Subject: Ready-built 5-inch FPV freestyle quadcopter, 400 a year

Hello,

We sell FPV gear to freestyle pilots and small film crews. Many of them no longer want to build their own craft, so we'd like a ready-built 5-inch freestyle quadcopter under our own label. We expect to take 400 a year, plus spare propellers, at no more than 450 euros each without battery and action camera.

Pilots fly it through video goggles, with 5.8 GHz digital video and a 2.4 GHz radio link. They bring a six-cell pack (22.2 V, 220 g, XT60 plug) and an action camera (160 g, two-finger foot, M5 bolt). Each rotor should give 17 N at full thrust. Roll and pitch must respond alike. The craft itself should weigh no more than 450 g and must go into a case 330 mm square inside with its propellers on. The pilot's camera must set anywhere from level to 40 degrees up.

These craft get crashed, usually into grass and dust. A pilot must be able to repair a broken arm at the field in 15 minutes with hand tools and no soldering. We want to stock a single spare for this, whichever corner breaks. Set-up is by USB-C, without taking anything apart.

Repairs have to work with parts from the trade:
- motors with four M3 screws on a 16 mm circle
- propellers with a 5 mm bore
- cameras 19 mm wide with M2 side screws
- boards on a 30.5 mm square, M3
- video units on a 20 mm square, M2

The maker is a small machining and electronics workshop. It holds neither carbon-fibre sheet nor flexible printing filament, and it can't mould a plastic section that is under 1 mm at its thickest point.

Could you send us a design on that basis?

Kind regards,
Purchasing

The designer's answer:

**What full throttle does to the craft**

Four rotors at 17 N lift 68 N. With pack and action camera I expect 0.785 kg in the air, so the craft can pull 68 / 0.785 = 87 m/s². That figure loads everything mounted on it. Crashes have no number in the brief, so I answer them with parts that change quickly.

**Where the four rotors go**

The case allows motor centres up to 330 - 127 = 203 mm apart.

| Layout | Result |
|---|---|
| Front discs wholly behind the lens | Even with front and rear discs almost touching, the thrust centre moves about (80 + 41) / 2 = 61 mm aft. The action camera then hangs 107 mm ahead of it, and the pack must sit 160 × 107 / 220 = 78 mm behind it. Loses. |
| Square, 203 mm centres | Fits the case, but each arm grows by 26 mm. Loses on mass and stiffness. |
| Square, 166 mm centres | Roll and pitch levers are both 83 mm, with 39 mm between discs. Chosen. |

The price is that the front discs reach ahead of the lens, so blades show at the sides of the picture.

The pack goes on top. Under the belly it would need legs longer than the pack is high.

**Arms that come off one at a time**

A one-piece arm plate needs a blank about 204 mm square and scraps the whole frame with one broken arm. I use four separate arms between two plates. Every feature goes straight through, so one arm serves all corners, two of them turned over.

| Arm, 6 mm thick | Tip bend at 17 N, 87 mm out |
|---|---|
| Phenolic laminate, solid, 10 mm wide | 17 × 87³ / (3 × 8,000 × 180) = 2.6 mm |
| 7075-T6 with three windows | under 17 × 87³ / (3 × 71,000 × 85) = 0.6 mm |

Aluminium wins. The windows save about 4 g an arm. The weakest section is at the first window, where 5.8 mm of width is left: 17 × 72 / (5.8 × 6² / 6) = 35 MPa. At a yield of 500 MPa it bends for good near 240 N.

**The body between the discs**

The arm roots meet at the middle around a 6 mm key, between 2.5 mm plates. The rotors bend the body by 2 × 17 × 83 = 2,800 N mm, both sideways and fore and aft. The weakest section between the arm roots runs crosswise through the mid plate, where its centre hole and web slots leave 32 mm. With half the moment that is 1,400 / (32 × 2.5² / 6) = 42 MPa, against a bending strength of about 100 MPa for phenolic laminate.

Standoffs of 20 mm carry the top plate. The screws of the board stack end 2 mm under it; 18 mm standoffs would leave nothing.

**Turning 127 mm propellers**

- *Power:* 17 N through this disc needs at least 400 W in theory. The motor gives 0.19 N m at 32,700 rpm, or 650 W, so the propeller may waste a little over a third.
- *Torque:* at 1950 rpm/V a motor makes 0.0049 N m per ampere, so 40 A gives 0.196 N m. There is no reducer.
- *Thrust path:* propeller, nut, shaft, end screw, washer, O-ring, lower bearing. The O-ring also preloads both bearings at rest; how far it lets the bell lift at full thrust is to be tested. The bell comes off by hand once the end screw is out.
- *Propeller grip:* at a friction of 0.2 and 4 mm radius, 0.19 N m needs 240 N of clamping, which an M5 nut gives at 0.2 × 240 × 5 = 240 N mm beyond its nylon's drag.

**Holding two cameras**

Two upright cheeks stand 20 mm apart around the 19 mm camera. A printed insert in each fills the gap and has an arc slot that stops the tilt at 0 and 45 degrees. At full thrust the camera pulls with 0.008 kg × 87 × 4.5 mm = 3 N mm, which the slot screws hold by friction with 3 / (0.2 × 5) = 3 N of clamping.

The action camera's three-finger fork sits on a standoff across the cheeks and on two deck screws.

**Current and wires**

Four motors at 40 A draw 160 A. The XT60 takes 180 A in bursts but only 60 A lasting. Three wires run along each arm under tape and pass outside the standoff. Camera, video and radio leads all have plugs. USB-C opens to the left side.

The receiver antenna needs holding. Led straight out sideways, its left tip would lie about 4 mm inside the rear left disc, level with the blades, which can cut it, and a cut wire may end the radio link and drop the craft on someone. So two tubes on the antenna holder lead the wires steeply down. The left tip ends √(65.1² + 13.1²) - 63.5 = 2.9 mm outside its disc and about 18 mm below the blades; the right tip lies further out. Some 11 mm of each wire is free beyond its tube, and the nearest blade passes about 14 mm from the tube's mouth, so a bent end can't reach it. The wires now run close behind the metal video unit, so the radio's range must be tested that way before release.

**What each piece is made of**

At 400 a year and 450 euros, flat parts cut from sheet without tooling beat a moulded body. Only the propeller, which also sells as a spare, earns a mould.

| Pieces | Material | Process and what it asks |
|---|---|---|
| Plates, webs, cheeks, key | phenolic laminate | routed; reliefs beside the tabs |
| Arm | 7075-T6 | routed with a 2.5 mm cutter, tumbled, anodised |
| Standoff | 6061-T6 | turned, tapped |
| Motor base, bell | 7075-T6 | turned, milled, anodised |
| Flux ring | mild steel | turned, plated |
| Shaft | 420 stainless | turned, hardened, ground |
| Fork, antenna holder | PA12 | powder printed |
| Camera inserts | PETG | filament printed in 0.1 mm layers |
| Propellers | polycarbonate | moulded; draft, and 1 mm sections |
| Two controller boards | FR4 | etched, placed, reflowed |
| Battery pad and liner | rubber, card | laser cut |

Bought: wound stators, magnets, bearings, camera, video unit, receiver, antennas, plugs, strap and fasteners.

**Building it, and changing an arm**

1. Press 13 nuts into the mid plate and fit the stack screws.
2. Add key, arms, webs and bottom plate, then the eight arm screws and five standoffs.
3. Fit the motors, then the speed controller and flight controller on soft grommets.
4. Fit the video unit, receiver and antennas, with the receiver antenna's wires threaded through the holder's tubes, then the camera cage.
5. Fit the top plate, fork, pad and strap. Propellers go on last.

To change an arm, cut its tape, take out four motor screws and two arm screws, and slide it outwards. Its root is notched so that it passes the stack screw's head. If it binds, slacken the neighbouring screws a turn. Motor screws must stay 9 mm long: they end flush with the 3 mm base, and the windings start 1.4 mm above.

**Against the brief**

| Target | Verdict |
|---|---|
| 17 N a rotor | to be tested; the motor has the power on paper |
| Roll and pitch alike | equal 83 mm levers, but with the pack 15 mm aft the action camera pulls the balance about (160 × 46 - 220 × 15) / 785 = 5 mm forward and adds 160 × 46² = 340,000 g mm² of inertia to pitch but none to roll; the pack and its strap slots must move 18 mm aft, for which the top plate's windows, the receiver's antenna plug and the antenna holder's pillar must make way, pitch needs its own gains, and handling is to be tested |
| 450 g | budget 370 g, but the pieces add up to about 405 g; to be weighed |
| 330 mm case | met, 293 mm |
| Camera 0 to 40 degrees | met, 0 to 45 |
| Arm change in 15 minutes, no soldering | six screws and new tape; time to be tested |
| One spare for any corner | met, four like arms |
| USB-C without dismantling | met, its mouth stands 0.5 mm outside the board's edge |
| Trade interfaces | met: 16 mm M3, 5 mm shaft, 20 mm camera bay, 30.5 mm M3, 20 mm M2; a camera with only one M2 hole a side loses the tilt stops |
| Pack and action camera | XT60 and M5 fork are drawn; the pack's size must be asked, and the camera's foot tried in the 3.2 mm gaps |
| Moulded sections of 1 mm | missed at the slanting blade tips: 1.0 × 2.6 / √(2.6² + 0.8²) = 0.96 mm; their 1.0 must become 1.1 mm |
| Grass and dust | to be tested; the bearings have only shields and the boards are open, so the boards need a lacquer |
| 450 euros | not costed; parts and labour must be added up before release |

Weak spots that remain:
- The phenolic plates and cheeks are more brittle in a crash than carbon fibre would be; drop tests must show if they last.
- Aluminium arms cost about 25 g over carbon ones.
- An arm with its motor rings at roughly 130 to 150 Hz, and the rotors pass through that as they speed up. The gyro filter must cope, which flights have yet to show.
- The blades' outer sections, 1.0 to 1.2 mm thick measured upright, are thicker than I'd like for drag.
- All four motors at their lasting 0.12 N m draw about 98 A, above the plug's lasting 60 A. A 220 g pack would be empty in under a minute at that rate. The flight controller must still be set to hold the lasting current to 60 A.
- There is no fuse. Unplugging the pack isolates the craft. The buyer must be asked whether that will do.

design.py (build123d, millimetres) builds the pieces and their assembly, and ends with product, the parts list, where each made piece names the folder of its shop programs. Its other words: bodies: what moves as one, the first standing still; joins: how the copies of a body hold; joints: a tree, each at 0 in the pose drawn; holds_by: the pair that keeps a setting, or hand, or load; stops: copies that meet at the end of a range; cables: drawn only; order: each copy with the way it comes from, and how far; show: about six seconds of the product at work; in_place: wound, tied or threaded where it sits; yearly: how many are made in a year; spec: the ratings, loads, sizes and flows of such a product; drives: what moves each axis; tools: tool points with their payload; balances: it walks, flies, swims or balances. Part 1 of 2:

FILE: design.py
"""5-inch true-X FPV freestyle quadcopter. The nose points to -y, the craft's left is +x."""
import math

from build123d import *


# ---- Frame
REACH = 117.5  # middle to motor axis: a 235 diagonal
PLATE, ARM_T = 2.5, 6
HEAD_H = 1.65  # the craft stands on its M3 button heads
M2_HOLE, M3_HOLE, SINK_D = 2.2, 3.2, 6.8
NUT_D, NUT_H, NUT_SHANK, NUT_HOLE = 5.6, 1.5, 2.2, 4.2  # M3 broaching press nut for 2.5 mm plates
POST_D, POST_L, POST_THREAD, M3_PILOT = 5, 20, 8, 2.5
POST, TAIL_POST = (17.8, 25.4), (0, 69)
STACK = 30.5  # standard flight stack pattern, M3
Z_BOTTOM = HEAD_H
Z_ARM = Z_BOTTOM + PLATE
Z_MID = Z_ARM + ARM_T
Z_FLOOR = Z_MID + PLATE
Z_POST = Z_FLOOR + NUT_H
Z_TOP = Z_POST + POST_L
Z_DECK = Z_TOP + PLATE
FIT = 0.2  # play of a tab in its slot, and what a printed hole is drawn over size
RELIEF_R = 1.1  # lets a tab seat beside the cutter's round corner
TAB_H = PLATE - FIT

# Outlines are corners (x, y, radius); those named HALF are mirrored about the centre line.
BOTTOM_HALF = [(17.5, -71.5, 4.5), (18.5, -37, 8), (24.5, -30, 6), (24.5, 30, 6), (12, 33, 6)]
MID_HALF = [(24.5, -32.5, 7), (22.8, -15, 20), (22.8, 15, 20), (25, 30, 6), (16.3, 36, 8), (15.2, 64.5, 4), (0, 76, 5)]
TOP_NOSE, TOP_EDGE = -54, 0.4
TOP_HALF = [(15.5, TOP_NOSE, 2.5), (15.5, -37, 12), (24.6, -25.6, 5.2), (17.2, -16, 14), (17.6, 16.5, 14), (25, 26, 5.2), (16.3, 35, 12), (15.2, 64.5, 4), (0, 76, 5)]
NOSE_WINDOW = [(3, -50, 1.1), (11.5, -38, 1.1), (7, -34, 1.1), (3, -38, 2)]
NOSE_HOLE_Y, NOSE_HOLE_D = -56, 3
EYE = [(12.6, 3.6, 1.1), (9.6, 14, 8), (2.4, 28, 1.1), (2.6, 17, 4), (8.5, 6.5, 3)]
STRAP_SLOTS, STRAP_SLOT = (-10, -3.7, 38, 44.3), (20, 3)
TIE_SLOT_Y, TIE_SLOT = -29, (12, 2.5)
CENTRE_HOLE, TAIL_WINDOW = 8, (10, 14)  # lightening holes

# ---- Arm: its x runs along the diagonal, its shank from the standoff to the motor
SHANK_W, NECK_W, TAPER_FROM = 10.6, 9.4, 35
ROOT_SCREW, ROOT_END = (-15, 1.3), -21  # along and across the shank from the standoff
PAD_HALF = [(-6.8, 11.6, 4), (0, 8.3, 5), (7.5, 11.8, 4), (12.5, 6, 8)]
NECK, GUARD, GUARD_R = -13, 30.2, 1.8
MOTOR_PCD, SHAFT_RELIEF = 16, 6.5  # standard 16 mm motor circle, M3
GUARD_SLOT_X, GUARD_SLOT = 11, (8, 2.7)
ARM_WINDOWS, ARM_WINDOW = (22, 42.5, 63), (18, 4.8)  # along the shank, under the motor wires
STACK_NOTCH = 6.4  # room for the stack screw's head, in the arm and through the bottom plate
WEB_X, WEB_L, WEB_TAB = 18.2, 36.6, 12

# ---- Camera cage: corners are (y, z, radius)
BAY = 20  # standard bay for a 19 mm camera
CROSS, CROSS_R = (-59.6, 40.4), 4.2
HOOK_END = -50
CHEEK_FRONT = [(-72.5, Z_ARM - TAB_H, 2), (-76, 8, 10), (-73, 23, 30), (-63.6, 35.5, 6), (-63.8, 47.4, 3.9), (HOOK_END, Z_DECK + FIT, 0.5)]
CHEEK_REAR = [(-34, Z_TOP, 0.5), (-35.3, 24.5, 7), (-51, 17, 11), (-53, Z_ARM, 0)]
TOE_END, HEEL = -66.5, (-61, -56)  # tabs in the bottom plate
CHEEK_WINDOW = [(-68.3, 12, 2), (-56, 12, 2), (-53.5, 18, 5), (-49.5, 22, 2), (-56.5, 30.2, 4), (-64.3, 26.5, 7)]
INSERT_BOSS = [(-66, 20.5, 2), (-60, 15.6, 3), (-54.8, 17.6, 2), (-50.4, 22, 2), (-56.7, 29.4, 3.6), (-63.8, 26, 6)]
INSERT_PLAY, INSERT_LIP, INSERT_RISE = 0.15, 1.2, 0.7
RIB_W, RIB_CRUSH, RIB_FLANK, RIB_AT = 1, 0.04, 4, (0.1, 0.9)  # two crush ribs on each long flank hold the insert tight in its window
PIVOT, LOCK_R = (-58.5, 24), 5  # a second screw under the pivot runs in an arc slot
CAMERA_W, CAMERA_FRONT, CAMERA_BACK, LENS_D, LENS_END, GLASS_D = 19, 2.5, 11.5, 14, 7.8, 11.6
TILT, TILT_RANGE = 23, (0, 45)
FLANGE_T = (BAY - CAMERA_W) / 2

# ---- Action camera fork: standard three-finger mount, M5
FORK_T, WING_R, WING_ANGLE, FORK_REAR = 3, 4.2, 47, -33
FINGER_T, FINGER_GAP, FINGER_R, FORK_BORE, HINGE = 3, 3.2, 7.5, 5.2, (-46.3, 48.2)
FORK_W = BAY - FIT
FINGER_ROOT = 1  # the blend at each finger's foot stays under the camera's own fingers

# ---- Motor 2306: heights from its mounting face
BASE_T, LOBE_R, WAIST_R = 3, 2.7, 6.9
TUBE_D, SHOULDER_D, STEP_D, TUBE_TOP = 11, 12.4, 7.8, 13.6
BEARING_BORE, BEARING_D, BEARING_W, INNER_RING_D = 4, 9, 4, 5.6  # 684 bearing
SEAT_BORE, JOURNAL_D = BEARING_D - 0.01, BEARING_BORE - 0.008  # N7 presses the outer rings; the g6 journal slides in the inner ones
FLANGE_D, FLANGE_LIFT = 7, 0.2  # the shaft's flange under the bell
BEARING_Z = (1.6, TUBE_TOP - BEARING_W)
STATOR_D, STATOR_H, STATOR_Z, TEETH = 23, 6, 6.5, 12
YOKE_D, TOOTH_W, SHOE_T, SLOT_GAP, COIL_END, TURNS = 13.6, 1.8, 0.8, 1.4, 1.7, 4
AIR_GAP, POLES, MAGNET_H, MAGNET_W, GLUE = 0.2, 14, 7, 4.2, 0.04
MAGNET_TOP = STATOR_Z + (STATOR_H + MAGNET_H) / 2
RING_D, RING_BORE, RING_H = 27.6, 25.3, 7.8  # flux ring
LEDGE_BORE, LEDGE_TOP = 23.6, 14  # the ring inside the windows, which seats the magnets
NOTCH_W, NOTCH_END, NOTCH_R = MAGNET_W + 0.1, 13.6, 1  # a notch in it for each magnet
BELL_D, SKIRT_Z, RING_TOP, CEILING, RIM_Z, SEAT_Z, SEAT_D, RIM_R = 28.8, 4.4, 12.4, 14.6, 16, 18, 11, 0.7
SPOKES, SPOKE_W, SPOKE_SLOT, WINDOW_IN, WINDOW_OUT, WINDOW_R = 5, 3.8, 1.7, 5.2, 12.9, 0.9
SLOT_IN, GRIP_W, GRIP_L, GRIP_DEEP, GRIP_FROM, SKIRT_EDGE = 4.6, 1.1, 2.4, 0.3, 3, 0.2
DIMPLE_D, DIMPLE_AT, DIMPLE_DEEP = 1, 4.4, 1
SHAFT_D, SHAFT_PRESS, SHAFT_TOP, THREAD_FROM, SHAFT_END = 5, 0.03, 32, 23.5, 0.8
SHAFT_BORE = 2.05
END_SCREW, END_THREAD = 2.5, 4.5
WASHER_T, CHAMFER = 0.5, 0.3

# ---- Propeller: stations are (radius, leading y, trailing y, leading z, trailing z, thickness)
HUB_D, HUB_H, HUB_BORE, HUB_DRAFT, BLADES = 13.2, 7, 5.05, 0.6, 3  # standard 5 mm propeller bore
POCKETS, POCKET_D, POCKET_AT, POCKET_DEEP = 6, 1.9, 4.6, 5.5  # cored from below
BLADE = [(3.2, 4.2, -4.0, 5.9, 1.2, 2.3), (7, 6.0, -4.6, 6.2, 0.5, 2.2), (13, 8.4, -5.2, 6.4, -0.6, 1.9), (21, 9.2, -4.9, 6.4, -0.8, 1.7),
         (32, 8.4, -3.9, 5.8, 0.1, 1.5), (42, 7.0, -3.0, 5.0, 0.8, 1.3), (52, 5.4, -2.5, 4.1, 1.2, 1.2), (58, 4.1, -2.4, 3.5, 1.3, 1.1),
         (61.5, 2.8, -2.4, 3.0, 1.3, 1.1), (63.5, 0.2, -2.4, 2.1, 1.3, 1.0)]  # the outer blade keeps polycarbonate's least wall of 1
CAMBER, THICKEST = 0.04, 0.47  # parts of the chord
EDGE_LAND = 0.25  # the trailing edge, and the band at the round nose on which the mould parts
# Rotors: name, direction of the arm, turn seen from above (1 anticlockwise), a blade's and a spoke's direction
ROTORS = [("front left", -45, 1, -44, 10), ("front right", -135, -1, -15, 25), ("rear right", 135, 1, 7, 0), ("rear left", 45, -1, -6, 5)]

# ---- Stack
BOARD_T, BOARD_HOLE = 1.6, 4
GROMMET_D, GROMMET_SHORT, GROMMET_LONG = 6.6, 2, 4.1  # as squeezed by the nuts
GROMMET_H = GROMMET_SHORT + BOARD_T + GROMMET_LONG
Z_ESC = Z_POST + GROMMET_SHORT
Z_FC = Z_POST + GROMMET_H + GROMMET_LONG
Z_STACK_NUT = Z_POST + 2 * GROMMET_H
ESC_HALF = [(-26.5, 9.5, 1.5), (-19.5, 9.5, 2), (-19.5, 21, 3), (21, 21, 3)]  # mirrored fore and aft
FC_SIZE, FC_CORNER = 38, 3.5
PHASE_X, PHASE_Y = (2, 6, 10), 19.2
LEAD_PAD, LEAD_HOLE, LEAD_D = (-22.6, 5.6), 2.8, 4
CAP_X, CAP_D, CAP_PITCH, CAP_LEG, CAP_PAD_X, CAP_HOLE = -29, 10, 5, 0.6, -25, 0.8
CAP_H, CAP_Z = 20, 19  # on short legs, so that the can stays under the battery's seat
SOCKET_L, SOCKET_H, PLUG_IN, PLUG_OUT, PLUG_GRIP, SH_PITCH = 4.3, 2.9, 3, 1, 0.04, 1  # JST SH
HARNESS_PINS, VIDEO_PINS, RADIO_PINS, CAMERA_PINS = 8, 6, 4, 4
ESC_SOCKET, FC_SOCKET = (18, -1), (18.5, 2)  # middle of the mouth
VIDEO_SOCKET, RADIO_SOCKET = (-6.5, 18.5), (4, 18.5)  # facing aft
USB_SOCKET, USB_W, USB_L, USB_H = (19.5, -5.6), 8.94, 7.35, 3.26  # USB-C, under the flight controller at the open left side

# ---- Tail
VTX_Y, VTX_SIZE, VTX_BOARDS, VTX_PATTERNS = 47, (28, 30, 14), (3.6, 9.4), (20, 25.5)  # standard 20 and 25.5 patterns, M2
RX_AT, RX_SIZE = (3.5, 46), (12, 19, 4)
UFL_D, UFL_H, UFL_TAIL, VTX_UFL, RX_UFL = 2, 1.2, 3.5, (-9.5, 1), (0, 6)  # U.FL antenna sockets on top of both units
STEM_AT, STEM_YAW, STEM_DROOP, STEM_D, STEM_BACK = (-6.8, TAIL_POST[1], 29.2), 14, 8, 5, 9
GROOVE_AT, GROOVE_W, GROOVE_D = -4, 2, 4  # in the stem, for the holder's catch
HEAD_FROM, HEAD_L, HEAD_D = 8, 14, 11
HOLDER_Z, RING_TALL, HOLDER_WALL, HOLDER_PLAY = 25.6, 5.6, 1.4, 0.1
SOCKET_FROM, SOCKET_TO = -5, HEAD_FROM - 1.5  # along the stem
TONGUE_W, TONGUE_L, TONGUE_SLIT, BARB = 2.4, 9, 0.6, 0.35
PILLAR_W, PILLAR_FOOT, LIP_W, LIP_L, LIP_H = 3, 2, 12, 4, 3
DIPOLE_AT, DIPOLE_D, DIPOLE_HUB, DIPOLE_TIP = (0.5, 64, 29), 0.9, (2, 4), (17.5, 6, -18)  # the left tip, from the hub's middle
LEG_BORE, LEG_TUBE, LEG_OPEN = 2, (3.5, 14), 2  # the holder's tubes, along the dipole's wires, keep these out of the discs

# ---- Battery deck
PAD_T, LINER_T = 3, 0.2
GRIP_PAD_HALF = [(8, -27, 1), (15, -19.5, 3), (19.6, -19, 1), (16.7, -12, 10), (17, 15, 10), (19.4, 20.5, 1), (13.6, 22, 2.5), (13.6, 29, 3), (14.8, 31.5, 2), (14, 35.8, 2)]
STRAP_W, STRAP_T, SEAM_X, SEAM_W, SEAM_DEEP = 18, 2, (-6.5, 0, 6.5), 0.6, 0.25
BUCKLE_BARS, BUCKLE_WIRE = ((49.6, 47.6), (54, 53.6)), 2
PLUG_AT, PLUG_AXIS, PLUG_ACROSS = (-18.7, -12, 67), (0.52, -0.13, 0.84), (0.81, 0.4, -0.44)
XT_W, XT_T, XT_L, XT_PITCH, XT_PIN, COVER_L = 15.6, 8.2, 16, 7.2, 3.5, 8.5  # XT60
TAPE_T, TAPE_W, WRAP_FROM, WRAP_LIFT, LEAD_WRAP_Z = 0.25, 19, 9, 2, (21, 33)
WIRE_D, SLEEVE_AT, SLEEVE_L = 1.7, -20, 5


# ---- Sketch helpers
def outline(corners):
    """A face through corners (x, y, radius), each rounded."""
    spots, arcs = [Vector(c[0], c[1]) for c in corners], []
    for k, (here, corner) in enumerate(zip(spots, corners)):
        back, on = (spots[k - 1] - here).normalized(), (spots[(k + 1) % len(spots)] - here).normalized()
        half, radius = math.acos(back.dot(on)) / 2, corner[2]
        run = radius / math.tan(half)
        arcs.append((here + back * run, here + (back + on).normalized() * radius * (1 / math.sin(half) - 1), here + on * run) if radius else (here,))
    edges = []
    for arc, following in zip(arcs, arcs[1:] + arcs[:1]):
        if len(arc) == 3:
            edges.append(Edge.make_three_point_arc(*arc))
        if (following[0] - arc[-1]).length > 1e-6:
            edges.append(Edge.make_line(arc[-1], following[0]))
    face = Face(Wire(edges))
    return face if face.normal_at().Z > 0 else -face


def sharp(points):
    return [(x, y, 0) for x, y in points]


def flipped(corners):
    return [(-x, y, r) for x, y, r in reversed(corners)]


def whole(half):
    return half + [c for c in flipped(half) if c[0]]


def fore_aft(half):
    return half + [(x, -y, r) for x, y, r in reversed(half)]


def grown(face, by):
    return Face(face.outer_wire().offset_2d(by))


def band(path, thickness):
    """A strip of even thickness along corners (x, y, radius)."""
    spots, sides = [Vector(c[0], c[1]) for c in path], ([], [])
    for k, here in enumerate(spots):
        before = (here - spots[k - 1] if k else spots[1] - here).normalized()
        after = (spots[k + 1] - here).normalized() if k < len(spots) - 1 else before
        left = (before + after).normalized().rotate(Axis.Z, 90)
        turn = math.copysign(1, before.cross(after).Z)
        for side, way in zip(sides, (1, -1)):
            spot = here + left * way * thickness / 2 / left.dot(before.rotate(Axis.Z, 90))
            side.append((spot.X, spot.Y, path[k][2] and path[k][2] - way * turn * thickness / 2))
    return outline(sides[0] + sides[1][::-1])


def turned(points):
    """Half a section (radius, z), to be revolved about z."""
    return Plane.XZ * outline([(p[0], p[1], p[2] if len(p) > 2 else 0) for p in points])


def four(x, y):
    return [(x, -y), (-x, -y), (-x, y), (x, y)]


def relief(x, y, away_x, away_y):
    """Centre of the relief at an inside corner; away points into the open."""
    return x + away_x * 0.7, y + away_y * 0.7


LOW = (Align.CENTER, Align.CENTER, Align.MIN)
HIGH = (Align.CENTER, Align.CENTER, Align.MAX)
MOTOR_XY = REACH / math.sqrt(2)
SHANK_ANGLE = math.degrees(math.atan2(MOTOR_XY - POST[1], MOTOR_XY - POST[0]))
SHANK_L = math.dist(POST, (MOTOR_XY, MOTOR_XY))


def on_shank(along, across=0):
    """A place on the rear left arm, from its standoff; across is toward the centre line."""
    spot = Vector(*POST) + Vector(along, across).rotate(Axis.Z, SHANK_ANGLE)
    return spot.X, spot.Y


def on_arm(x, y):
    """The same place in the arm's own coordinates."""
    spot = Vector(x, y).rotate(Axis.Z, -45)
    return spot.X - REACH, spot.Y


def at_centre_line(a, b):
    """Where the line through a and b meets the face between two neighbouring arms."""
    return FIT / 2, a[1] + (b[1] - a[1]) * (FIT / 2 - a[0]) / (b[0] - a[0])


POSTS, ROOT_SCREWS, STACK_SCREWS = four(*POST), four(*on_shank(*ROOT_SCREW)), four(STACK / 2, STACK / 2)
PRESS_NUTS = POSTS + ROOT_SCREWS + STACK_SCREWS + [TAIL_POST]
VTX_SCREWS = [(x, VTX_Y + y) for x, y in four(VTX_PATTERNS[0] / 2, VTX_PATTERNS[0] / 2)]
VTX_HOLES = [(x, VTX_Y + y) for size in VTX_PATTERNS for x, y in four(size / 2, size / 2)]
MOTOR_HOLES = four(MOTOR_PCD / math.sqrt(8), MOTOR_PCD / math.sqrt(8))
WEB_SLOTS = [(side * (WEB_X + PLATE / 2), 0) for side in (1, -1)]
CHEEK_X = (BAY + PLATE) / 2
SLOT_W = PLATE + FIT


def make_arm():
    half = SHANK_W / 2
    root = [(*on_shank(TAPER_FROM, half), 0),
            (*at_centre_line(on_shank(0, half), on_shank(1, half)), 1),
            (*at_centre_line(on_shank(ROOT_END), on_shank(ROOT_END, 1)), 1),
            (*on_shank(ROOT_END, -half), 1), (*on_shank(TAPER_FROM, -half), 0), (*on_shank(SHANK_L + NECK, -NECK_W / 2), 8)]
    pad = [(x, -y, r) for x, y, r in PAD_HALF] + [(GUARD, 0, GUARD_R)] + PAD_HALF[::-1]
    corners = [(*on_arm(x, y), r) for x, y, r in root] + pad + [(*on_arm(*on_shank(SHANK_L + NECK, NECK_W / 2)), 8)]
    head = Vector(STACK / 2, STACK / 2)
    inward = head + Vector(ROOT_END / 2, 0).rotate(Axis.Z, SHANK_ANGLE)
    with BuildPart() as arm:
        extrude(outline(corners), ARM_T)
        with BuildSketch():
            Circle(SHAFT_RELIEF / 2)
            with Locations(*MOTOR_HOLES, on_arm(*POST), on_arm(*on_shank(*ROOT_SCREW))):
                Circle(M3_HOLE / 2)
            # The notch is open to the root, so that the arm slides out once its two screws are drawn
            SlotCenterPoint(on_arm(inward.X, inward.Y), on_arm(head.X, head.Y), STACK_NOTCH)
            with Locations((GUARD_SLOT_X, 0)):
                SlotOverall(*GUARD_SLOT)
            with Locations(*[on_arm(*on_shank(along)) for along in ARM_WINDOWS]):
                SlotOverall(*ARM_WINDOW, rotation=SHANK_ANGLE - 45)
        extrude(amount=ARM_T, mode=Mode.SUBTRACT)
    return arm.part


def make_arm_key():
    # The four arm ends bear on its flanks
    end = ROOT_END - FIT / 2
    _, tip = at_centre_line(on_shank(end), on_shank(end, 1))
    x, y = on_shank(end, -SHANK_W / 2)
    with BuildPart() as key:
        extrude(outline([(0, -tip, 1), (x, -y, 1), (x, y, 1), (0, tip, 1), (-x, y, 1), (-x, -y, 1)]), ARM_T)
        Cylinder(CENTRE_HOLE / 4, ARM_T, align=LOW, mode=Mode.SUBTRACT)
    return key.part


def make_side_web():
    with BuildPart() as web:
        with BuildSketch():
            Rectangle(WEB_L, ARM_T)
            Rectangle(WEB_TAB, ARM_T + 2 * TAB_H)
            with Locations(*four(*relief(WEB_TAB / 2, ARM_T / 2, 1, 1))):
                Circle(RELIEF_R, mode=Mode.SUBTRACT)
        extrude(amount=PLATE)
    return web.part


def make_bottom_plate():
    # The corners of a cheek's heel reach into the round ends of its slot, and stop there
    corner = math.sqrt(SLOT_W ** 2 - PLATE ** 2) / 2
    with BuildPart() as plate:
        extrude(outline(whole(BOTTOM_HALF)), PLATE)
        for window in (NOSE_WINDOW, flipped(NOSE_WINDOW)):
            extrude(outline(window), PLATE, mode=Mode.SUBTRACT)
        with BuildSketch():
            with Locations(*POSTS, *ROOT_SCREWS):
                Circle(M3_HOLE / 2)
            with Locations(*STACK_SCREWS):
                Circle(STACK_NOTCH / 2)
            with Locations((0, NOSE_HOLE_Y)):
                Circle(NOSE_HOLE_D / 2)
            with Locations(*WEB_SLOTS):
                SlotCenterToCenter(WEB_TAB + FIT, SLOT_W, rotation=90)
            for x in (CHEEK_X, -CHEEK_X):
                with Locations((x, sum(HEEL) / 2)):
                    SlotCenterToCenter(HEEL[1] - HEEL[0] + FIT - 2 * corner, SLOT_W, rotation=90)
                with Locations((x, TOE_END - 5)):
                    SlotCenterToCenter(10 + FIT, SLOT_W, rotation=90)
        extrude(amount=PLATE, mode=Mode.SUBTRACT)
    return plate.part


def make_mid_plate():
    with BuildPart() as plate:
        extrude(outline(whole(MID_HALF)), PLATE)
        with BuildSketch():
            Circle(CENTRE_HOLE / 2)
            with Locations(*PRESS_NUTS):
                Circle(NUT_HOLE / 2)
            with Locations(*VTX_HOLES):
                Circle(M2_HOLE / 2)
            with Locations(*WEB_SLOTS):
                SlotCenterToCenter(WEB_TAB + FIT, SLOT_W, rotation=90)
            with Locations((0, TIE_SLOT_Y)):
                SlotOverall(*TIE_SLOT)
            with Locations((0, VTX_Y)):
                RectangleRounded(*TAIL_WINDOW, 3)
        extrude(amount=PLATE, mode=Mode.SUBTRACT)
    return plate.part


def make_top_plate():
    with BuildPart() as plate:
        extrude(outline(whole(TOP_HALF)), PLATE)
        chamfer(plate.faces().sort_by(Axis.Z)[-1].edges(), TOP_EDGE)
        for eye in (EYE, flipped(EYE)):
            extrude(outline(eye), PLATE, mode=Mode.SUBTRACT)
        with BuildSketch():
            with Locations(*[(0, y) for y in STRAP_SLOTS]):
                RectangleRounded(*STRAP_SLOT, RELIEF_R)
            with Locations(*POSTS[:2]):
                Circle(M3_HOLE / 2)
        extrude(amount=PLATE, mode=Mode.SUBTRACT)
        with Locations(*[(x, y, PLATE) for x, y in POSTS[2:] + [TAIL_POST]]):
            CounterSinkHole(M3_HOLE / 2, SINK_D / 2, counter_sink_angle=90)
    return plate.part


def make_camera_cheek():
    """Its x is the craft's y, its y the craft's z."""
    low = Z_ARM - TAB_H
    hook = [(TOP_NOSE - FIT - SLOT_W / 2, z, SLOT_W / 2) for z in (Z_DECK + FIT, Z_TOP)]
    foot = sharp([(HEEL[1], Z_ARM), (HEEL[1], low), (HEEL[0], low), (HEEL[0], Z_ARM), (TOE_END, Z_ARM), (TOE_END, low)])
    with BuildPart() as cheek:
        extrude(outline(CHEEK_FRONT + hook + CHEEK_REAR + foot), PLATE)
        extrude(outline(CHEEK_WINDOW), PLATE, mode=Mode.SUBTRACT)
        with BuildSketch():
            with Locations(CROSS):
                Circle(M3_HOLE / 2)
            with Locations(relief(TOE_END, Z_ARM, 1, -1), relief(HEEL[0], Z_ARM, -1, -1), relief(HEEL[1], Z_ARM, 1, -1)):
                Circle(RELIEF_R)
        extrude(amount=PLATE, mode=Mode.SUBTRACT)
    return cheek.part


def make_standoff():
    with BuildPart() as post:
        Cylinder(POST_D / 2, POST_L, align=LOW)
        chamfer(post.edges().filter_by(GeomType.CIRCLE), CHAMFER)
        Cylinder(M3_PILOT / 2, POST_L, align=LOW, mode=Mode.SUBTRACT)
        with Locations((0, 0, POST_THREAD / 2), (0, 0, POST_L - POST_THREAD / 2)):
            Cylinder(3 / 2, POST_THREAD, mode=Mode.SUBTRACT)
    return post.part


def make_left_insert():
    """In the cheek's coordinates, its flange on z = 0."""
    window, hole = outline(CHEEK_WINDOW), M2_HOLE + FIT
    play = math.degrees((hole - 2) / 2 / LOCK_R)
    flanks = [edge for edge in window.edges().filter_by(GeomType.LINE) if edge.length > RIB_FLANK]
    with BuildPart() as insert:
        # The ribs, with their lead-in; flange, plug and boss grow over them
        extrude(grown(window, RIB_CRUSH), FLANGE_T + PLATE, dir=(0, 0, 1))
        chamfer(insert.faces().sort_by(Axis.Z)[-1].edges(), CHAMFER)
        with BuildSketch():
            with Locations(*[flank @ along for flank in flanks for along in RIB_AT]):
                Circle(RIB_W / 2)
        extrude(amount=FLANGE_T + PLATE, mode=Mode.INTERSECT)
        extrude(grown(window, INSERT_LIP), FLANGE_T, dir=(0, 0, 1))
        extrude(grown(window, -INSERT_PLAY), FLANGE_T + PLATE, dir=(0, 0, 1))
        extrude(outline(INSERT_BOSS), FLANGE_T + PLATE + INSERT_RISE)
        with Locations(PIVOT):
            Hole(hole / 2)
        with BuildSketch():
            SlotArc(Edge.make_circle(LOCK_R, Plane((*PIVOT, 0)), 270 - TILT_RANGE[1] + play, 270 - TILT_RANGE[0] - play), hole)
        extrude(amount=FLANGE_T + PLATE + INSERT_RISE, mode=Mode.SUBTRACT)
    return insert.part


def make_right_insert():
    with BuildPart() as insert:
        add(make_left_insert())
        mirror(about=Plane.XY, mode=Mode.REPLACE)
    return insert.part


def make_fork():
    """Its underside, which lies on the deck, is z = 0."""
    screw, way = Vector(*POSTS[0]), Vector(1, 0).rotate(Axis.Z, WING_ANGLE)
    outer, inner = (screw + (way + way.rotate(Axis.Z, turn)) * WING_R for turn in (-90, 90))
    slope = math.tan(math.radians(WING_ANGLE))
    half = [(FORK_W / 2, CROSS[0], 0), (FORK_W / 2, outer.Y - (outer.X - FORK_W / 2) * slope, 14), (outer.X, outer.Y, WING_R), (inner.X, inner.Y, WING_R),
            (inner.X - (inner.Y - FORK_REAR) / slope, FORK_REAR, 8)]
    cross, hinge = (CROSS[0], CROSS[1] - Z_DECK), (HINGE[0], HINGE[1] - Z_DECK)
    nose, top = cross[0] - CROSS_R, cross[1] + CROSS_R
    sleeve = [(nose + 1.5, 0, 0), (nose, 1.5, 2), (nose, top, CROSS_R), (cross[0] + 3, top, 3), (hinge[0] - FINGER_R + 3.5, FORK_T, 0), (hinge[0] - FINGER_R + 3.5, 0, 0)]
    finger = [(hinge[0] - FINGER_R, 0, 0), (hinge[0] + FINGER_R, 0, 0), (hinge[0] + FINGER_R, hinge[1] + FINGER_R, FINGER_R), (hinge[0] - FINGER_R, hinge[1] + FINGER_R, FINGER_R)]
    flank = FINGER_T / 2
    foot = [(flank + FINGER_ROOT, 0, 0), (flank + FINGER_ROOT, FORK_T, 0), (flank, FORK_T, FINGER_ROOT), (flank, FORK_T + 2 * FINGER_ROOT, 0)]
    with BuildPart() as fork:
        extrude(outline(whole(half)), FORK_T)
        extrude(Plane.YZ * outline(sleeve), FORK_W / 2, both=True)
        for k in (-1, 0, 1):
            x = k * (FINGER_T + FINGER_GAP)
            extrude(Plane.YZ.offset(x) * outline(finger), FINGER_T / 2, both=True)
            extrude(Pos(x, hinge[0]) * (Plane.XZ * outline(whole(foot))), FINGER_R, both=True)
        with BuildSketch(Plane.YZ):
            with Locations(cross):
                Circle(POST_D / 2 + FIT)
            with Locations(hinge):
                Circle((FORK_BORE + FIT) / 2)
        extrude(amount=BAY / 2, both=True, mode=Mode.SUBTRACT)
        with Locations(*[(x, y, FORK_T) for x, y in POSTS[:2]]):
            CounterSinkHole((M3_HOLE + FIT) / 2, SINK_D / 2, counter_sink_angle=90)
    return fork.part


STEM_WAY = Vector(0, 1, 0).rotate(Axis.X, -STEM_DROOP).rotate(Axis.Z, -STEM_YAW)


def dipole_leg(side):
    """Where a wire leaves the dipole's hub, and its way from there to the tip."""
    root = Vector(side * (DIPOLE_HUB[1] / 2 - 0.5), 0, 0)
    return root, Vector(side * DIPOLE_TIP[0], DIPOLE_TIP[1], DIPOLE_TIP[2]) - root


def make_antenna_holder():
    """Round the tail standoff's axis. Its pillar stands between transmitter and top plate, and its lip on the transmitter's back keeps it from turning."""
    origin = Vector(*TAIL_POST, HOLDER_Z)
    stem, dipole = Plane(Vector(STEM_AT) - origin, x_dir=Vector(-1, 0, 0).rotate(Axis.Z, -STEM_YAW), z_dir=STEM_WAY), Vector(DIPOLE_AT) - origin
    back, seat, top = VTX_Y + VTX_SIZE[1] / 2 + HOLDER_PLAY - origin.Y, Z_FLOOR + VTX_SIZE[2] - origin.Z, Z_TOP - HOLDER_PLAY - origin.Z
    bore, tip = (STEM_D + FIT) / 2, STEM_D / 2 - BARB
    pillar = [(back, 0), (-POST_D / 2, 0), (-POST_D / 2, top), (back - PILLAR_FOOT, top), (back - PILLAR_FOOT, seat), (back, seat)]
    barb = [(bore + 0.5, GROOVE_AT - GROOVE_W / 2), (bore, GROOVE_AT - GROOVE_W / 2), (tip, GROOVE_AT - GROOVE_W / 4), (tip, GROOVE_AT), (bore, GROOVE_AT + GROOVE_W / 2), (bore + 0.5, GROOVE_AT + GROOVE_W / 2)]
    legs = [Plane(dipole + root, z_dir=way) for root, way in (dipole_leg(1), dipole_leg(-1))]
    with BuildPart() as holder:
        Cylinder(POST_D / 2 + HOLDER_WALL, RING_TALL, align=LOW)
        extrude(Plane.YZ.offset(dipole.X) * outline(sharp(pillar)), PILLAR_W / 2, both=True)
        with Locations((dipole.X, back + LIP_L / 2, seat)):
            Box(LIP_W, LIP_L, LIP_H, align=HIGH)
        with Locations(*[leg.offset(LEG_TUBE[0]) for leg in legs]):
            Cylinder(LEG_BORE / 2 + HOLDER_WALL, LEG_TUBE[1] - LEG_TUBE[0], align=LOW)
        with BuildSketch(stem.offset(SOCKET_FROM)):
            Circle(bore + HOLDER_WALL)
        extrude(amount=SOCKET_TO - SOCKET_FROM)
        Hole((POST_D + FIT) / 2)
        with Locations(stem):
            Cylinder(bore, 2 * STEM_BACK, mode=Mode.SUBTRACT)
        # Two slits free a tongue, whose barb drops into the stem's groove
        with BuildSketch(stem.offset(SOCKET_FROM)):
            with Locations(*[(bore, side * (TONGUE_W + TONGUE_SLIT) / 2) for side in (1, -1)]):
                Rectangle(2 * bore, TONGUE_SLIT)
        extrude(amount=TONGUE_L, mode=Mode.SUBTRACT)
        revolve(stem * (Rot(0, 0, -20) * turned(barb)), Axis(stem.origin, STEM_WAY), 40)
        with Locations(Plane(dipole, z_dir=(1, 0, 0))):
            Cylinder((DIPOLE_HUB[0] - FIT) / 2, DIPOLE_HUB[1], mode=Mode.SUBTRACT)
        with Locations(*[leg.offset(LEG_OPEN) for leg in legs]):
            Cylinder(LEG_BORE / 2, LEG_TUBE[1], align=LOW, mode=Mode.SUBTRACT)
    return holder.part


# ---- Motor: every piece has its origin in the middle of the mounting face
def base_outline():
    """Four lobes round the screws, with a hollow flank between each two."""
    lobe = MOTOR_PCD / math.sqrt(8)
    flank = (lobe ** 2 + (WAIST_R - lobe) ** 2 - LOBE_R ** 2) / (2 * (LOBE_R - WAIST_R + lobe))
    touch = Vector(lobe, lobe) + (Vector(WAIST_R + flank, 0) - Vector(lobe, lobe)).normalized() * LOBE_R
    crown = lobe + LOBE_R / math.sqrt(2)
    quarter = [Edge.make_three_point_arc((touch.X, -touch.Y), (WAIST_R, 0), touch), Edge.make_three_point_arc(touch, (crown, crown), (touch.Y, touch.X))]
    return Face(Wire([edge.rotate(Axis.Z, 90 * k) for k in range(4) for edge in quarter]))


def make_motor_base():
    seat, step, tube, c = SEAT_BORE / 2, STEP_D / 2, (TUBE_D - GLUE) / 2, CHAMFER
    lower, upper = BEARING_Z[0] + BEARING_W, BEARING_Z[1]
    with BuildPart() as base:
        extrude(base_outline(), BASE_T, dir=(0, 0, 1))
        revolve(turned([(0, 0), (SHOULDER_D / 2, 0), (SHOULDER_D / 2, STATOR_Z), (tube, STATOR_Z), (tube, TUBE_TOP - c), (tube - c, TUBE_TOP), (0, TUBE_TOP)]))
        revolve(turned([(0, 0), (seat + c, 0), (seat, c), (seat, lower), (step, lower), (step, upper), (seat, upper), (seat, TUBE_TOP - c), (seat + c, TUBE_TOP), (0, TUBE_TOP)]), mode=Mode.SUBTRACT)
        with Locations(*MOTOR_HOLES):
            Hole(3 / 2)
    return base.part


def bell_window():
    """The opening between two spokes, centred on x."""
    angle = math.pi / SPOKES - math.asin(SPOKE_W / 2 / WINDOW_OUT)
    x, y = WINDOW_OUT * math.cos(angle), WINDOW_OUT * math.sin(angle)
    window = Face(Wire([Edge.make_line((WINDOW_IN, 0), (x, -y)), Edge.make_three_point_arc((x, -y), (WINDOW_OUT, 0), (x, y)), Edge.make_line((x, y), (WINDOW_IN, 0))]))
    return window.fillet_2d(WINDOW_R, window.vertices())


def make_bell():
    r, c, bore = BELL_D / 2, CHAMFER, SHAFT_D / 2
    with BuildPart() as bell:
        revolve(turned([(RING_D / 2, SKIRT_Z), (r - SKIRT_EDGE, SKIRT_Z), (r, SKIRT_Z + SKIRT_EDGE), (r, RIM_Z, RIM_R), (WINDOW_OUT, RIM_Z), (SEAT_D / 2, SEAT_Z), (bore, SEAT_Z),
                        (bore, CEILING + c), (bore + c, CEILING), (LEDGE_BORE / 2, CEILING), (LEDGE_BORE / 2, RING_TOP), (RING_D / 2, RING_TOP)]))
        for k in range(SPOKES):
            extrude(Plane.XY.offset(LEDGE_TOP) * bell_window().rotate(Axis.Z, (k + 0.5) * 360 / SPOKES), SEAT_Z - LEDGE_TOP, dir=(0, 0, 1), mode=Mode.SUBTRACT)
        with BuildSketch(Plane.XY.offset(LEDGE_TOP)):
            with PolarLocations((SLOT_IN + WINDOW_OUT) / 2, SPOKES):
                SlotOverall(WINDOW_OUT - SLOT_IN, SPOKE_SLOT)
        extrude(amount=SEAT_Z - LEDGE_TOP, mode=Mode.SUBTRACT)
        # The notches space the magnets and stop them at their height
        with BuildSketch(Plane.XY.offset(RING_TOP)):
            with PolarLocations(NOTCH_END - NOTCH_W / 2, POLES):
                RectangleRounded(NOTCH_W, NOTCH_W, NOTCH_R)
        extrude(amount=MAGNET_TOP - RING_TOP, mode=Mode.SUBTRACT)
        # Grooves in the seat bite the propeller's hub
        with BuildSketch(Plane.XY.offset(SEAT_Z)):
            with PolarLocations(GRIP_FROM + GRIP_L / 2, 2 * SPOKES, 90 / SPOKES):
                SlotOverall(GRIP_L, GRIP_W)
        extrude(amount=-GRIP_DEEP, mode=Mode.SUBTRACT)
        with BuildSketch(Plane.XY.offset(SEAT_Z)):
            with PolarLocations(DIMPLE_AT, SPOKES, 180 / SPOKES):
                Circle(DIMPLE_D / 2)
        extrude(amount=-DIMPLE_DEEP, mode=Mode.SUBTRACT)
    return bell.part


def make_flux_ring():
    with BuildPart() as ring:
        with Locations((0, 0, RING_TOP)):
            Cylinder((RING_D - GLUE) / 2, RING_H, align=HIGH)
            chamfer(ring.edges().filter_by(GeomType.CIRCLE), CHAMFER)
            Cylinder(RING_BORE / 2, RING_H, align=HIGH, mode=Mode.SUBTRACT)
    return ring.part


def make_shaft():
    # The propeller nut clamps hub and bell on the flange; the collar under it meets only the inner ring
    journal, collar, press, stud, c = JOURNAL_D / 2, INNER_RING_D / 2, (SHAFT_D + SHAFT_PRESS) / 2, SHAFT_D / 2, CHAMFER
    with BuildPart() as shaft:
        revolve(turned([(END_SCREW / 2, SHAFT_END), (journal - 0.2, SHAFT_END), (journal, SHAFT_END + 0.2), (journal, TUBE_TOP), (collar, TUBE_TOP),
                        (collar, TUBE_TOP + FLANGE_LIFT), (FLANGE_D / 2, TUBE_TOP + FLANGE_LIFT), (FLANGE_D / 2, CEILING), (press, CEILING),
                        (press, SEAT_Z - c), (stud, SEAT_Z), (stud, SHAFT_TOP - 0.5), (stud - 0.5, SHAFT_TOP), (SHAFT_BORE / 2, SHAFT_TOP),
                        (SHAFT_BORE / 2, SHAFT_END + END_THREAD), (END_SCREW / 2, SHAFT_END + END_THREAD)]))
    return shaft.part


def make_stator_core():
    with BuildPart() as core:
        with BuildSketch(Plane.XY.offset(STATOR_Z)):
            Circle(STATOR_D / 2)
            Circle(STATOR_D / 2 - SHOE_T, mode=Mode.SUBTRACT)
            with PolarLocations(STATOR_D / 2, TEETH, 180 / TEETH):
                Rectangle(3 * SHOE_T, SLOT_GAP, mode=Mode.SUBTRACT)
            with PolarLocations(STATOR_D / 4, TEETH):
                Rectangle(STATOR_D / 2 - SHOE_T, TOOTH_W)
            Circle(YOKE_D / 2)
            Circle(TUBE_D / 2, mode=Mode.SUBTRACT)
        extrude(amount=STATOR_H)
    return core.part


COIL_FROM = YOKE_D / 2 + 0.1
TURN_W = 0.85
LINK_R, LINK_Z = COIL_FROM + 1.5 * TURN_W, STATOR_Z - COIL_END


def make_windings():
    with BuildPart() as coil:
        for k in range(TURNS):
            radius = COIL_FROM + k * TURN_W
            width = 2 * radius * math.tan(math.pi / TEETH) - 0.3
            with BuildSketch(Plane.YZ.offset(radius)):
                with Locations((0, STATOR_Z + STATOR_H / 2)):
                    RectangleRounded(width, STATOR_H + 2 * COIL_END - 0.6 * (k % 2), 1.4)
                    Rectangle(TOOTH_W, STATOR_H, mode=Mode.SUBTRACT)
            extrude(amount=TURN_W)
    with BuildPart() as windings:
        with PolarLocations(0, TEETH):
            add(coil.part)
        # The links between the coils, where the three leads are joined
        revolve(turned([(LINK_R - 1, LINK_Z - 0.4), (LINK_R + 1, LINK_Z - 0.4), (LINK_R + 1, LINK_Z + 0.6), (LINK_R - 1, LINK_Z + 0.6)]))
    return windings.part


def make_magnet():
    inner, outer, top = STATOR_D / 2 + AIR_GAP, (RING_BORE - GLUE) / 2, MAGNET_TOP
    with BuildPart() as magnet:
        with BuildSketch(Plane.XY.offset(top)):
            Circle(outer)
            Circle(inner, mode=Mode.SUBTRACT)
            Rectangle(RING_D, MAGNET_W, align=(Align.MIN, Align.CENTER), mode=Mode.INTERSECT)
        extrude(amount=-MAGNET_H)
    return magnet.part


# ---- Propeller
CHORD_STEPS = [k / 10 for k in range(11)]  # of half a turn, so that the points crowd at both edges


def blade_line(station, side):
    """Points from the leading to the trailing edge, on the back (side 1) or the face (-1); the nose is round, the tail tapers."""
    radius, lead_y, trail_y, lead_z, trail_z, thickness = station
    points = []
    for step in CHORD_STEPS:
        s = (1 - math.cos(math.pi * step)) / 2
        swell = math.sqrt(s / THICKEST) * ((1 - s) / (1 - THICKEST)) ** ((1 - THICKEST) / THICKEST / 2)
        mean = lead_z + (trail_z - lead_z) * s + CAMBER * (lead_y - trail_y) * 4 * s * (1 - s)
        points.append(Vector(radius, lead_y + (trail_y - lead_y) * s, mean + side * (EDGE_LAND + (thickness - EDGE_LAND) * swell) / 2))
    return points


def blade_section(station):
    back, face = blade_line(station, 1), blade_line(station, -1)
    return Wire([Edge.make_spline(back, parameters=CHORD_STEPS), Edge.make_line(back[-1], face[-1]), Edge.make_spline(face, parameters=CHORD_STEPS), Edge.make_line(face[0], back[0])])


def blade_body():
    return Solid.make_loft([blade_section(station) for station in BLADE])


def hub_cores():
    """The bore and the pockets round it, drafted from below."""
    slope = math.tan(math.radians(HUB_DRAFT))
    with BuildPart() as cores:
        Cone(HUB_BORE / 2 + HUB_H * slope, HUB_BORE / 2, HUB_H, align=LOW)
        with PolarLocations(POCKET_AT, POCKETS, 180 / POCKETS):
            Cone(POCKET_D / 2, POCKET_D / 2 - POCKET_DEEP * slope, POCKET_DEEP, align=LOW)
    return cores.part


def make_propeller_ccw():
    edge = HUB_D / 2 - HUB_H / 2 * math.tan(math.radians(HUB_DRAFT))
    cores = hub_cores()
    blade = blade_body()
    with BuildPart() as propeller:
        revolve(turned([(0, 0), (edge, 0), (HUB_D / 2, HUB_H / 2), (edge, HUB_H), (0, HUB_H)]))
        with PolarLocations(0, BLADES):
            add(blade)
        add(cores, mode=Mode.SUBTRACT)
    return propeller.part


def make_propeller_cw():
    with BuildPart() as propeller:
        add(make_propeller_ccw())
        mirror(about=Plane.XZ, mode=Mode.REPLACE)
    return propeller.part


# ---- Boards
LEAD_HOLES = [(LEAD_PAD[0], side * LEAD_PAD[1]) for side in (-1, 1)]  # plus, minus
CAP_HOLES = [(CAP_PAD_X, side * CAP_PITCH / 2) for side in (-1, 1)]


def make_speed_controller():
    with BuildPart() as board:
        extrude(outline(fore_aft(ESC_HALF)), BOARD_T)
        with Locations(*STACK_SCREWS):
            Hole(BOARD_HOLE / 2)
        with Locations(*LEAD_HOLES):
            Hole(LEAD_HOLE / 2)
        with Locations(*CAP_HOLES):
            Hole(CAP_HOLE / 2)
    return board.part


def make_flight_controller():
    with BuildPart() as board:
        with BuildSketch():
            RectangleRounded(FC_SIZE, FC_SIZE, FC_CORNER)
        extrude(amount=BOARD_T)
        with Locations(*STACK_SCREWS):
            Hole(BOARD_HOLE / 2)
    return board.part


def pad_sheet(thickness):
    with BuildPart() as sheet:
        extrude(outline(whole(GRIP_PAD_HALF)), thickness)
        for eye in (EYE, flipped(EYE)):
            extrude(outline(eye), thickness, mode=Mode.SUBTRACT)
        with BuildSketch():
            with Locations(*[(0, y) for y in STRAP_SLOTS[:2]]):
                RectangleRounded(*STRAP_SLOT, RELIEF_R)
        extrude(amount=thickness, mode=Mode.SUBTRACT)
    return sheet.part


def make_battery_pad():
    return pad_sheet(PAD_T)


def make_pad_liner():
    return pad_sheet(LINER_T)


# ---- Bought: fasteners and bearings
def screw(d, length, head, key, top, deep):
    with BuildPart() as part:
        revolve(turned([(0, -length), (d * 0.38, -length), (d / 2, d * 0.12 - length), *head, (0, top)]))
        with BuildSketch(Plane.XY.offset(top)):
            RegularPolygon(key / 2, 6, major_radius=False)
        extrude(amount=-deep, mode=Mode.SUBTRACT)
    return part.part


def make_button_screw(length, d=3):
    across, high, key = {3: (5.7, HEAD_H, 2), 2.5: (4.7, 1.4, 1.5)}[d]
    return screw(d, length, [(d / 2, 0), (across / 2, 0), (across / 2, high * 0.15), (across * 0.37, high * 0.85, 2), (across * 0.22, high)], key, high, 1)


def make_countersunk_screw(length):
    return screw(3, length, [(1.5, -1.86), (3.36, 0)], 2, 0, 1.1)


def make_cap_screw(length):
    return screw(2, length, [(1, 0), (1.9, 0), (1.9, 1.8), (1.7, 2)], 1.5, 2, 1.1)


def tube(outside, bore, height):
    with BuildPart() as ring:
        Cylinder(outside / 2, height, align=LOW)
        Hole(bore / 2)
    return ring.part


def make_press_nut():
    # Its knurled shank, which cuts 0.2 a side into the plate, is drawn smooth
    with BuildPart() as nut:
        Cylinder(NUT_D / 2, NUT_H, align=LOW)
        Cylinder((NUT_HOLE + 0.04) / 2, NUT_SHANK, align=HIGH)
        Hole(3 / 2)
    return nut.part


def make_stack_nut():
    with BuildPart() as nut:
        with BuildSketch():
            RegularPolygon(5.5 / 2, 6, major_radius=False)
        extrude(amount=2.4)
        revolve(turned([(1.5, 0), (2.7, 0), (3.4, 0.4), (3.4, 2), (2.7, 2.4), (1.5, 2.4)]), mode=Mode.INTERSECT)
    return nut.part


PROP_NUT_H, PROP_NUT_THREAD, COLLAR_D, COLLAR_H, NUT_MOUTH = 6.2, 4.6, 6.8, 1.3, 6.2

def make_prop_nut():
    with BuildPart() as nut:
        with BuildSketch():
            RegularPolygon(8 / 2, 6, major_radius=False)
        extrude(amount=PROP_NUT_THREAD)
        revolve(turned([(0, 0), (5, 0), (5, 3.9), (3.9, PROP_NUT_THREAD), (0, PROP_NUT_THREAD)]), mode=Mode.INTERSECT)
        revolve(turned([(0, 0), (5.6, 0), (5.6, 0.8), (3.8, 1.6), (3.8, PROP_NUT_H, 0.6), (NUT_MOUTH / 2, PROP_NUT_H), (NUT_MOUTH / 2, PROP_NUT_THREAD), (0, PROP_NUT_THREAD)]))
        with Locations((0, 0, PROP_NUT_THREAD)):
            Cylinder(COLLAR_D / 2, COLLAR_H, align=LOW, mode=Mode.SUBTRACT)
        Hole(SHAFT_D / 2)
    return nut.part


def make_nut_collar():
    return tube(COLLAR_D, SHAFT_D, COLLAR_H)


BALL_D, BALL_CIRCLE = 1.6, 6.5


def ball_track(play):
    """The ring that the balls sweep."""
    return Pos(0, 0, BEARING_W / 2) * Solid.make_torus(BALL_CIRCLE / 2, BALL_D / 2 + play)


def make_inner_ring():
    with BuildPart() as ring:
        Cylinder(INNER_RING_D / 2, BEARING_W, align=LOW)
        Hole(BEARING_BORE / 2)
        add(ball_track(0.01), mode=Mode.SUBTRACT)
    return ring.part


def make_outer_ring():
    # With its balls and shields, which lie below the faces
    bore, race, out = INNER_RING_D / 2 + 0.05, STEP_D / 2, BEARING_D / 2
    with BuildPart() as ring:
        revolve(turned([(bore, 0.3), (race, 0.3), (race, 0), (out, 0), (out, BEARING_W), (race, BEARING_W), (race, BEARING_W - 0.3), (bore, BEARING_W - 0.3)]))
        add(ball_track(0))
    return ring.part


def make_o_ring():
    with BuildPart() as ring:
        Torus((BEARING_BORE + 1) / 2, 0.5)
    return ring.part


def make_end_washer():
    return tube(6, 2.7, WASHER_T)


def make_grommet():
    """Its short flange stands on z = 0."""
    r, neck, groove = GROMMET_D / 2, BOARD_HOLE / 2, GROMMET_SHORT + BOARD_T
    waist = groove + GROMMET_LONG * 0.6
    with BuildPart() as grommet:
        revolve(turned([(1.5, 0), (r, 0, 0.6), (r, GROMMET_SHORT), (neck, GROMMET_SHORT), (neck, groove), (r, groove), (r, waist - 0.3), (r - 0.3, waist), (r, waist + 0.3), (r, GROMMET_H, 0.6), (1.5, GROMMET_H)]))
    return grommet.part


# ---- Bought: electrics
CAMERA_HOLES, M2_DEEP = [(side, z) for z in (0, -LOCK_R) for side in (1, -1)], 3.5
CAMERA_MOUTH = Pos(0, CAMERA_BACK, 4) * Rot(0, 0, 90)


def make_camera():
    """Its origin lies on the tilt axis; it looks along -y."""
    mouth = CAMERA_MOUTH * socket_mouth(CAMERA_PINS)
    with BuildPart() as camera:
        with BuildSketch(Plane.XZ.offset(CAMERA_FRONT)):
            RectangleRounded(CAMERA_W, CAMERA_W, 2.5)
        extrude(amount=-CAMERA_FRONT - CAMERA_BACK)
        chamfer(camera.faces().sort_by(Axis.Y)[0].edges(), 0.8)
        with BuildSketch(Plane.XZ):
            Circle(LENS_D / 2)
        extrude(amount=LENS_END)
        chamfer(camera.faces().sort_by(Axis.Y)[0].edges(), 0.5)
        with BuildSketch(Plane.XZ.offset(LENS_END)):
            Circle(GLASS_D / 2)
        extrude(amount=-1.5, mode=Mode.SUBTRACT)
        with Locations(*[facing(side, CAMERA_W / 2, 0, z) for side, z in CAMERA_HOLES]):
            Cylinder(1, M2_DEEP, align=HIGH, mode=Mode.SUBTRACT)
        add(mouth, mode=Mode.SUBTRACT)
    return camera.part


def make_lens():
    with BuildPart() as lens:
        revolve(turned([(0, 0), (GLASS_D / 2, 0), (GLASS_D / 2, 1), (4, 1), (3.8, 0.6), (1.8, 1.4, 4), (0, 1.4)]))
    return lens.part


VTX_PORTS = [(-8.5, 4.5), (3, 7.5)]  # y and width of the spare sockets on the left
# Sockets in the front for the controller's and the camera's lead
VTX_MOUTHS = [Pos(x, -VTX_SIZE[1] / 2, z) * Rot(0, 0, -90) for x, z in ((-2.5, VTX_BOARDS[1] + 1 + SOCKET_H / 2), (0, VTX_BOARDS[0] - SOCKET_H / 2))]


def make_vtx_case():
    wide, long, high = VTX_SIZE
    mouths = [place * socket_mouth(pins) for place, pins in zip(VTX_MOUTHS, (VIDEO_PINS, CAMERA_PINS))]
    with BuildPart() as case:
        with BuildSketch():
            RectangleRounded(wide, long, 1.5)
        extrude(amount=high)
        chamfer(case.faces().sort_by(Axis.Z)[-1].edges(), 0.4)
        for z in VTX_BOARDS:
            with BuildSketch(Plane.XY.offset(z)):
                Rectangle(wide, long)
                Rectangle(wide - 4, long - 4, mode=Mode.SUBTRACT)
            extrude(amount=1, mode=Mode.SUBTRACT)
        for y, width in VTX_PORTS:
            with Locations((wide / 2, y, VTX_BOARDS[0] - 1), (wide / 2, y, VTX_BOARDS[1] + 2)):
                Box(4, width, 2, mode=Mode.SUBTRACT)
        with Locations(*[(x, y - VTX_Y) for x, y in VTX_SCREWS]):
            Cylinder(1, M2_DEEP, align=LOW, mode=Mode.SUBTRACT)
        add(mouths, mode=Mode.SUBTRACT)
        with Locations((*VTX_UFL, high)):
            Cylinder(UFL_D / 2, UFL_H, align=LOW)
    return case.part


def make_vtx_board(side):
    """The rim of a board between two layers of the case, with its sockets above (side 1) or below."""
    wide, long, _ = VTX_SIZE
    with BuildPart() as board:
        with BuildSketch():
            RectangleRounded(wide, long, 1.5)
            Rectangle(wide - 4, long - 4, mode=Mode.SUBTRACT)
        extrude(amount=1)
        for y, width in VTX_PORTS:
            with Locations((wide / 2 - 1.1, y, 0.5 + side * 1.35)):
                Box(1.8, width - 0.6, 1.7)
                with Locations((1, 0, 0)):
                    Box(2, width - 1.6, 0.9, mode=Mode.SUBTRACT)
    return board.part


def make_receiver():
    with BuildPart() as receiver:
        Box(*RX_SIZE, align=LOW)
        fillet(receiver.edges().filter_by(Axis.Y), 1.2)
        with Locations((*RX_UFL, RX_SIZE[2])):
            Cylinder(UFL_D / 2, UFL_H, align=LOW)
    return receiver.part


def make_video_antenna():
    stem, head, end = STEM_D / 2, HEAD_D / 2, HEAD_FROM + HEAD_L
    groove = [(stem, GROOVE_AT - GROOVE_W / 2), (GROOVE_D / 2, GROOVE_AT - GROOVE_W / 4), (GROOVE_D / 2, GROOVE_AT + GROOVE_W / 4), (stem, GROOVE_AT + GROOVE_W / 2)]
    with BuildPart() as antenna:
        revolve(turned([(0, -STEM_BACK), (1.5, -STEM_BACK), (stem, 2 - STEM_BACK), *groove, (stem, SOCKET_TO), (3.6, SOCKET_TO), (3.6, HEAD_FROM), (head, HEAD_FROM, 1), (head, end, 1.5), (0, end)]))
    return antenna.part


def make_dipole():
    with BuildPart() as dipole:
        Cylinder(DIPOLE_HUB[0] / 2, DIPOLE_HUB[1], rotation=(0, 90, 0))
        for root, way in (dipole_leg(1), dipole_leg(-1)):
            with Locations(Plane(root, z_dir=way)):
                Cylinder(DIPOLE_D / 2, way.length, align=LOW)
    return dipole.part


def make_capacitor():
    """Its legs are bent in to the board's holes; z = 0 is the board's top."""
    low, r, reach = CAP_Z - Z_ESC - BOARD_T, CAP_D / 2, CAP_PAD_X - CAP_X
    with BuildPart() as capacitor:
        revolve(turned([(0, low), (r, low, 0.5), (r, low + 1.8), (r - 0.4, low + 2.4), (r, low + 3), (r, low + CAP_H, 0.6), (r - 1.2, low + CAP_H), (r - 1.2, low + CAP_H - 0.2), (0, low + CAP_H - 0.2)]))
        for _, y in CAP_HOLES:
            with BuildLine():
                leg = FilletPolyline((0, y, low + 0.5), (0, y, low / 2), (reach, y, low / 2), (reach, y, -BOARD_T - 0.5), radius=0.5)
            with BuildSketch(Plane((0, y, low + 0.5))):
                Circle(CAP_LEG / 2)
            sweep(path=leg)
    return capacitor.part


def socket_mouth(pins):
    """The room for a plug: its mouth lies at the origin and faces +x."""
    with BuildPart() as mouth:
        Box(PLUG_IN, (pins + 1) * SH_PITCH, SOCKET_H - 1, align=(Align.MAX, Align.CENTER, Align.CENTER))
    return mouth.part


def make_socket(pins):
    mouth = socket_mouth(pins)
    with BuildPart() as socket:
        Box(SOCKET_L, (pins + 2) * SH_PITCH, SOCKET_H, align=(Align.MAX, Align.CENTER, Align.CENTER))
        add(mouth, mode=Mode.SUBTRACT)
    return socket.part


def make_plug(pins):
    wide = (pins + 1) * SH_PITCH
    with BuildPart() as plug:
        Box(PLUG_IN, wide + PLUG_GRIP, SOCKET_H - 1, align=(Align.MAX, Align.CENTER, Align.CENTER))
        with Locations((PLUG_OUT / 2, 0, 0.1)):
            Box(PLUG_OUT, wide + 0.6, SOCKET_H - 0.4)
    return plug.part


def make_usb_socket():
    """Its mouth lies at x = 0 and faces +x; the board is at z = 0."""
    with BuildPart() as socket:
        with BuildSketch(Plane.YZ):
            RectangleRounded(USB_W, USB_H, 1.3, align=(Align.CENTER, Align.MIN))
        extrude(amount=-USB_L)
        with BuildSketch(Plane.YZ):
            with Locations((0, USB_H / 2)):
                SlotOverall(8.34, 2.56)
                Rectangle(6.7, 0.7, mode=Mode.SUBTRACT)
        extrude(amount=-6.2, mode=Mode.SUBTRACT)
    return socket.part


def make_antenna_plug():
    """It caps a socket that stands on z = 0; its lead leaves along +y."""
    with BuildPart() as plug:
        Cylinder(UFL_D / 2 + 0.4, UFL_H + 0.8, align=LOW)
        with Locations((0, UFL_TAIL / 2, UFL_H)):
            Box(1.6, UFL_TAIL, 1.6)
        Cylinder((UFL_D - PLUG_GRIP) / 2, UFL_H, align=LOW, mode=Mode.SUBTRACT)
    return plug.part


def xt_outline(inset):
    """The plug's section: its minus side is bevelled."""
    x, y, bevel = XT_W / 2 - inset, XT_T / 2 - inset, 2.6 - inset * 0.6
    return outline([(-x, -y, 0.4), (x - bevel, -y, 0.6), (x, bevel - y, 0.6), (x, y - bevel, 0.6), (x - bevel, y, 0.6), (-x, y, 0.4)])


XT_PINS = [(side * XT_PITCH / 2, 0) for side in (-1, 1)]  # plus, minus
XT_FLOOR = COVER_L + XT_L / 2


def make_xt60_housing():
    with BuildPart() as housing:
        extrude(Plane.XY.offset(COVER_L) * xt_outline(0), XT_L)
        extrude(Plane.XY.offset(XT_FLOOR) * xt_outline(0.7), XT_L, mode=Mode.SUBTRACT)
        with Locations(*XT_PINS):
            Hole(XT_PIN / 2)
        with Locations(*[(-1, side * XT_T / 2, COVER_L + 2.5) for side in (1, -1)]):
            Box(9, 0.8, 2.4, mode=Mode.SUBTRACT)
    return housing.part


def make_xt60_pin():
    top = COVER_L + XT_L - 0.8
    with BuildPart() as pin:
        revolve(turned([(0, COVER_L - 4), (XT_PIN / 2, COVER_L - 4), (XT_PIN / 2, top, 0.8), (0.7, top), (0.7, XT_FLOOR + 2), (0, XT_FLOOR + 2)]))
        with Locations((0, 0, top)):
            for angle in (0, 90):
                Box(XT_PIN + 1, 0.4, 9, rotation=(0, 0, angle), mode=Mode.SUBTRACT)
    return pin.part


def make_xt60_cover():
    with BuildPart() as cover:
        extrude(xt_outline(0.4), COVER_L)
        for z in (1.2, 3.2):
            extrude(Plane.XY.offset(z) * xt_outline(0.1), 1)
        extrude(Plane.XY.offset(COVER_L - 3) * xt_outline(0), 3)
        with Locations(*XT_PINS):
            Hole(LEAD_D / 2 + 0.2)
    return cover.part


# ---- Bought: strap and tape
def webbing(path, thickness):
    """Its seams are sunk on both sides."""
    edges = [-STRAP_W / 2, *[x + side * SEAM_W / 2 for x in SEAM_X for side in (-1, 1)], STRAP_W / 2]
    with BuildPart() as strip:
        for k, (start, end) in enumerate(zip(edges, edges[1:])):
            extrude(Plane.YZ.offset(start) * band(path, thickness - 2 * SEAM_DEEP * (k % 2)), end - start, dir=(1, 0, 0))
    return strip.part
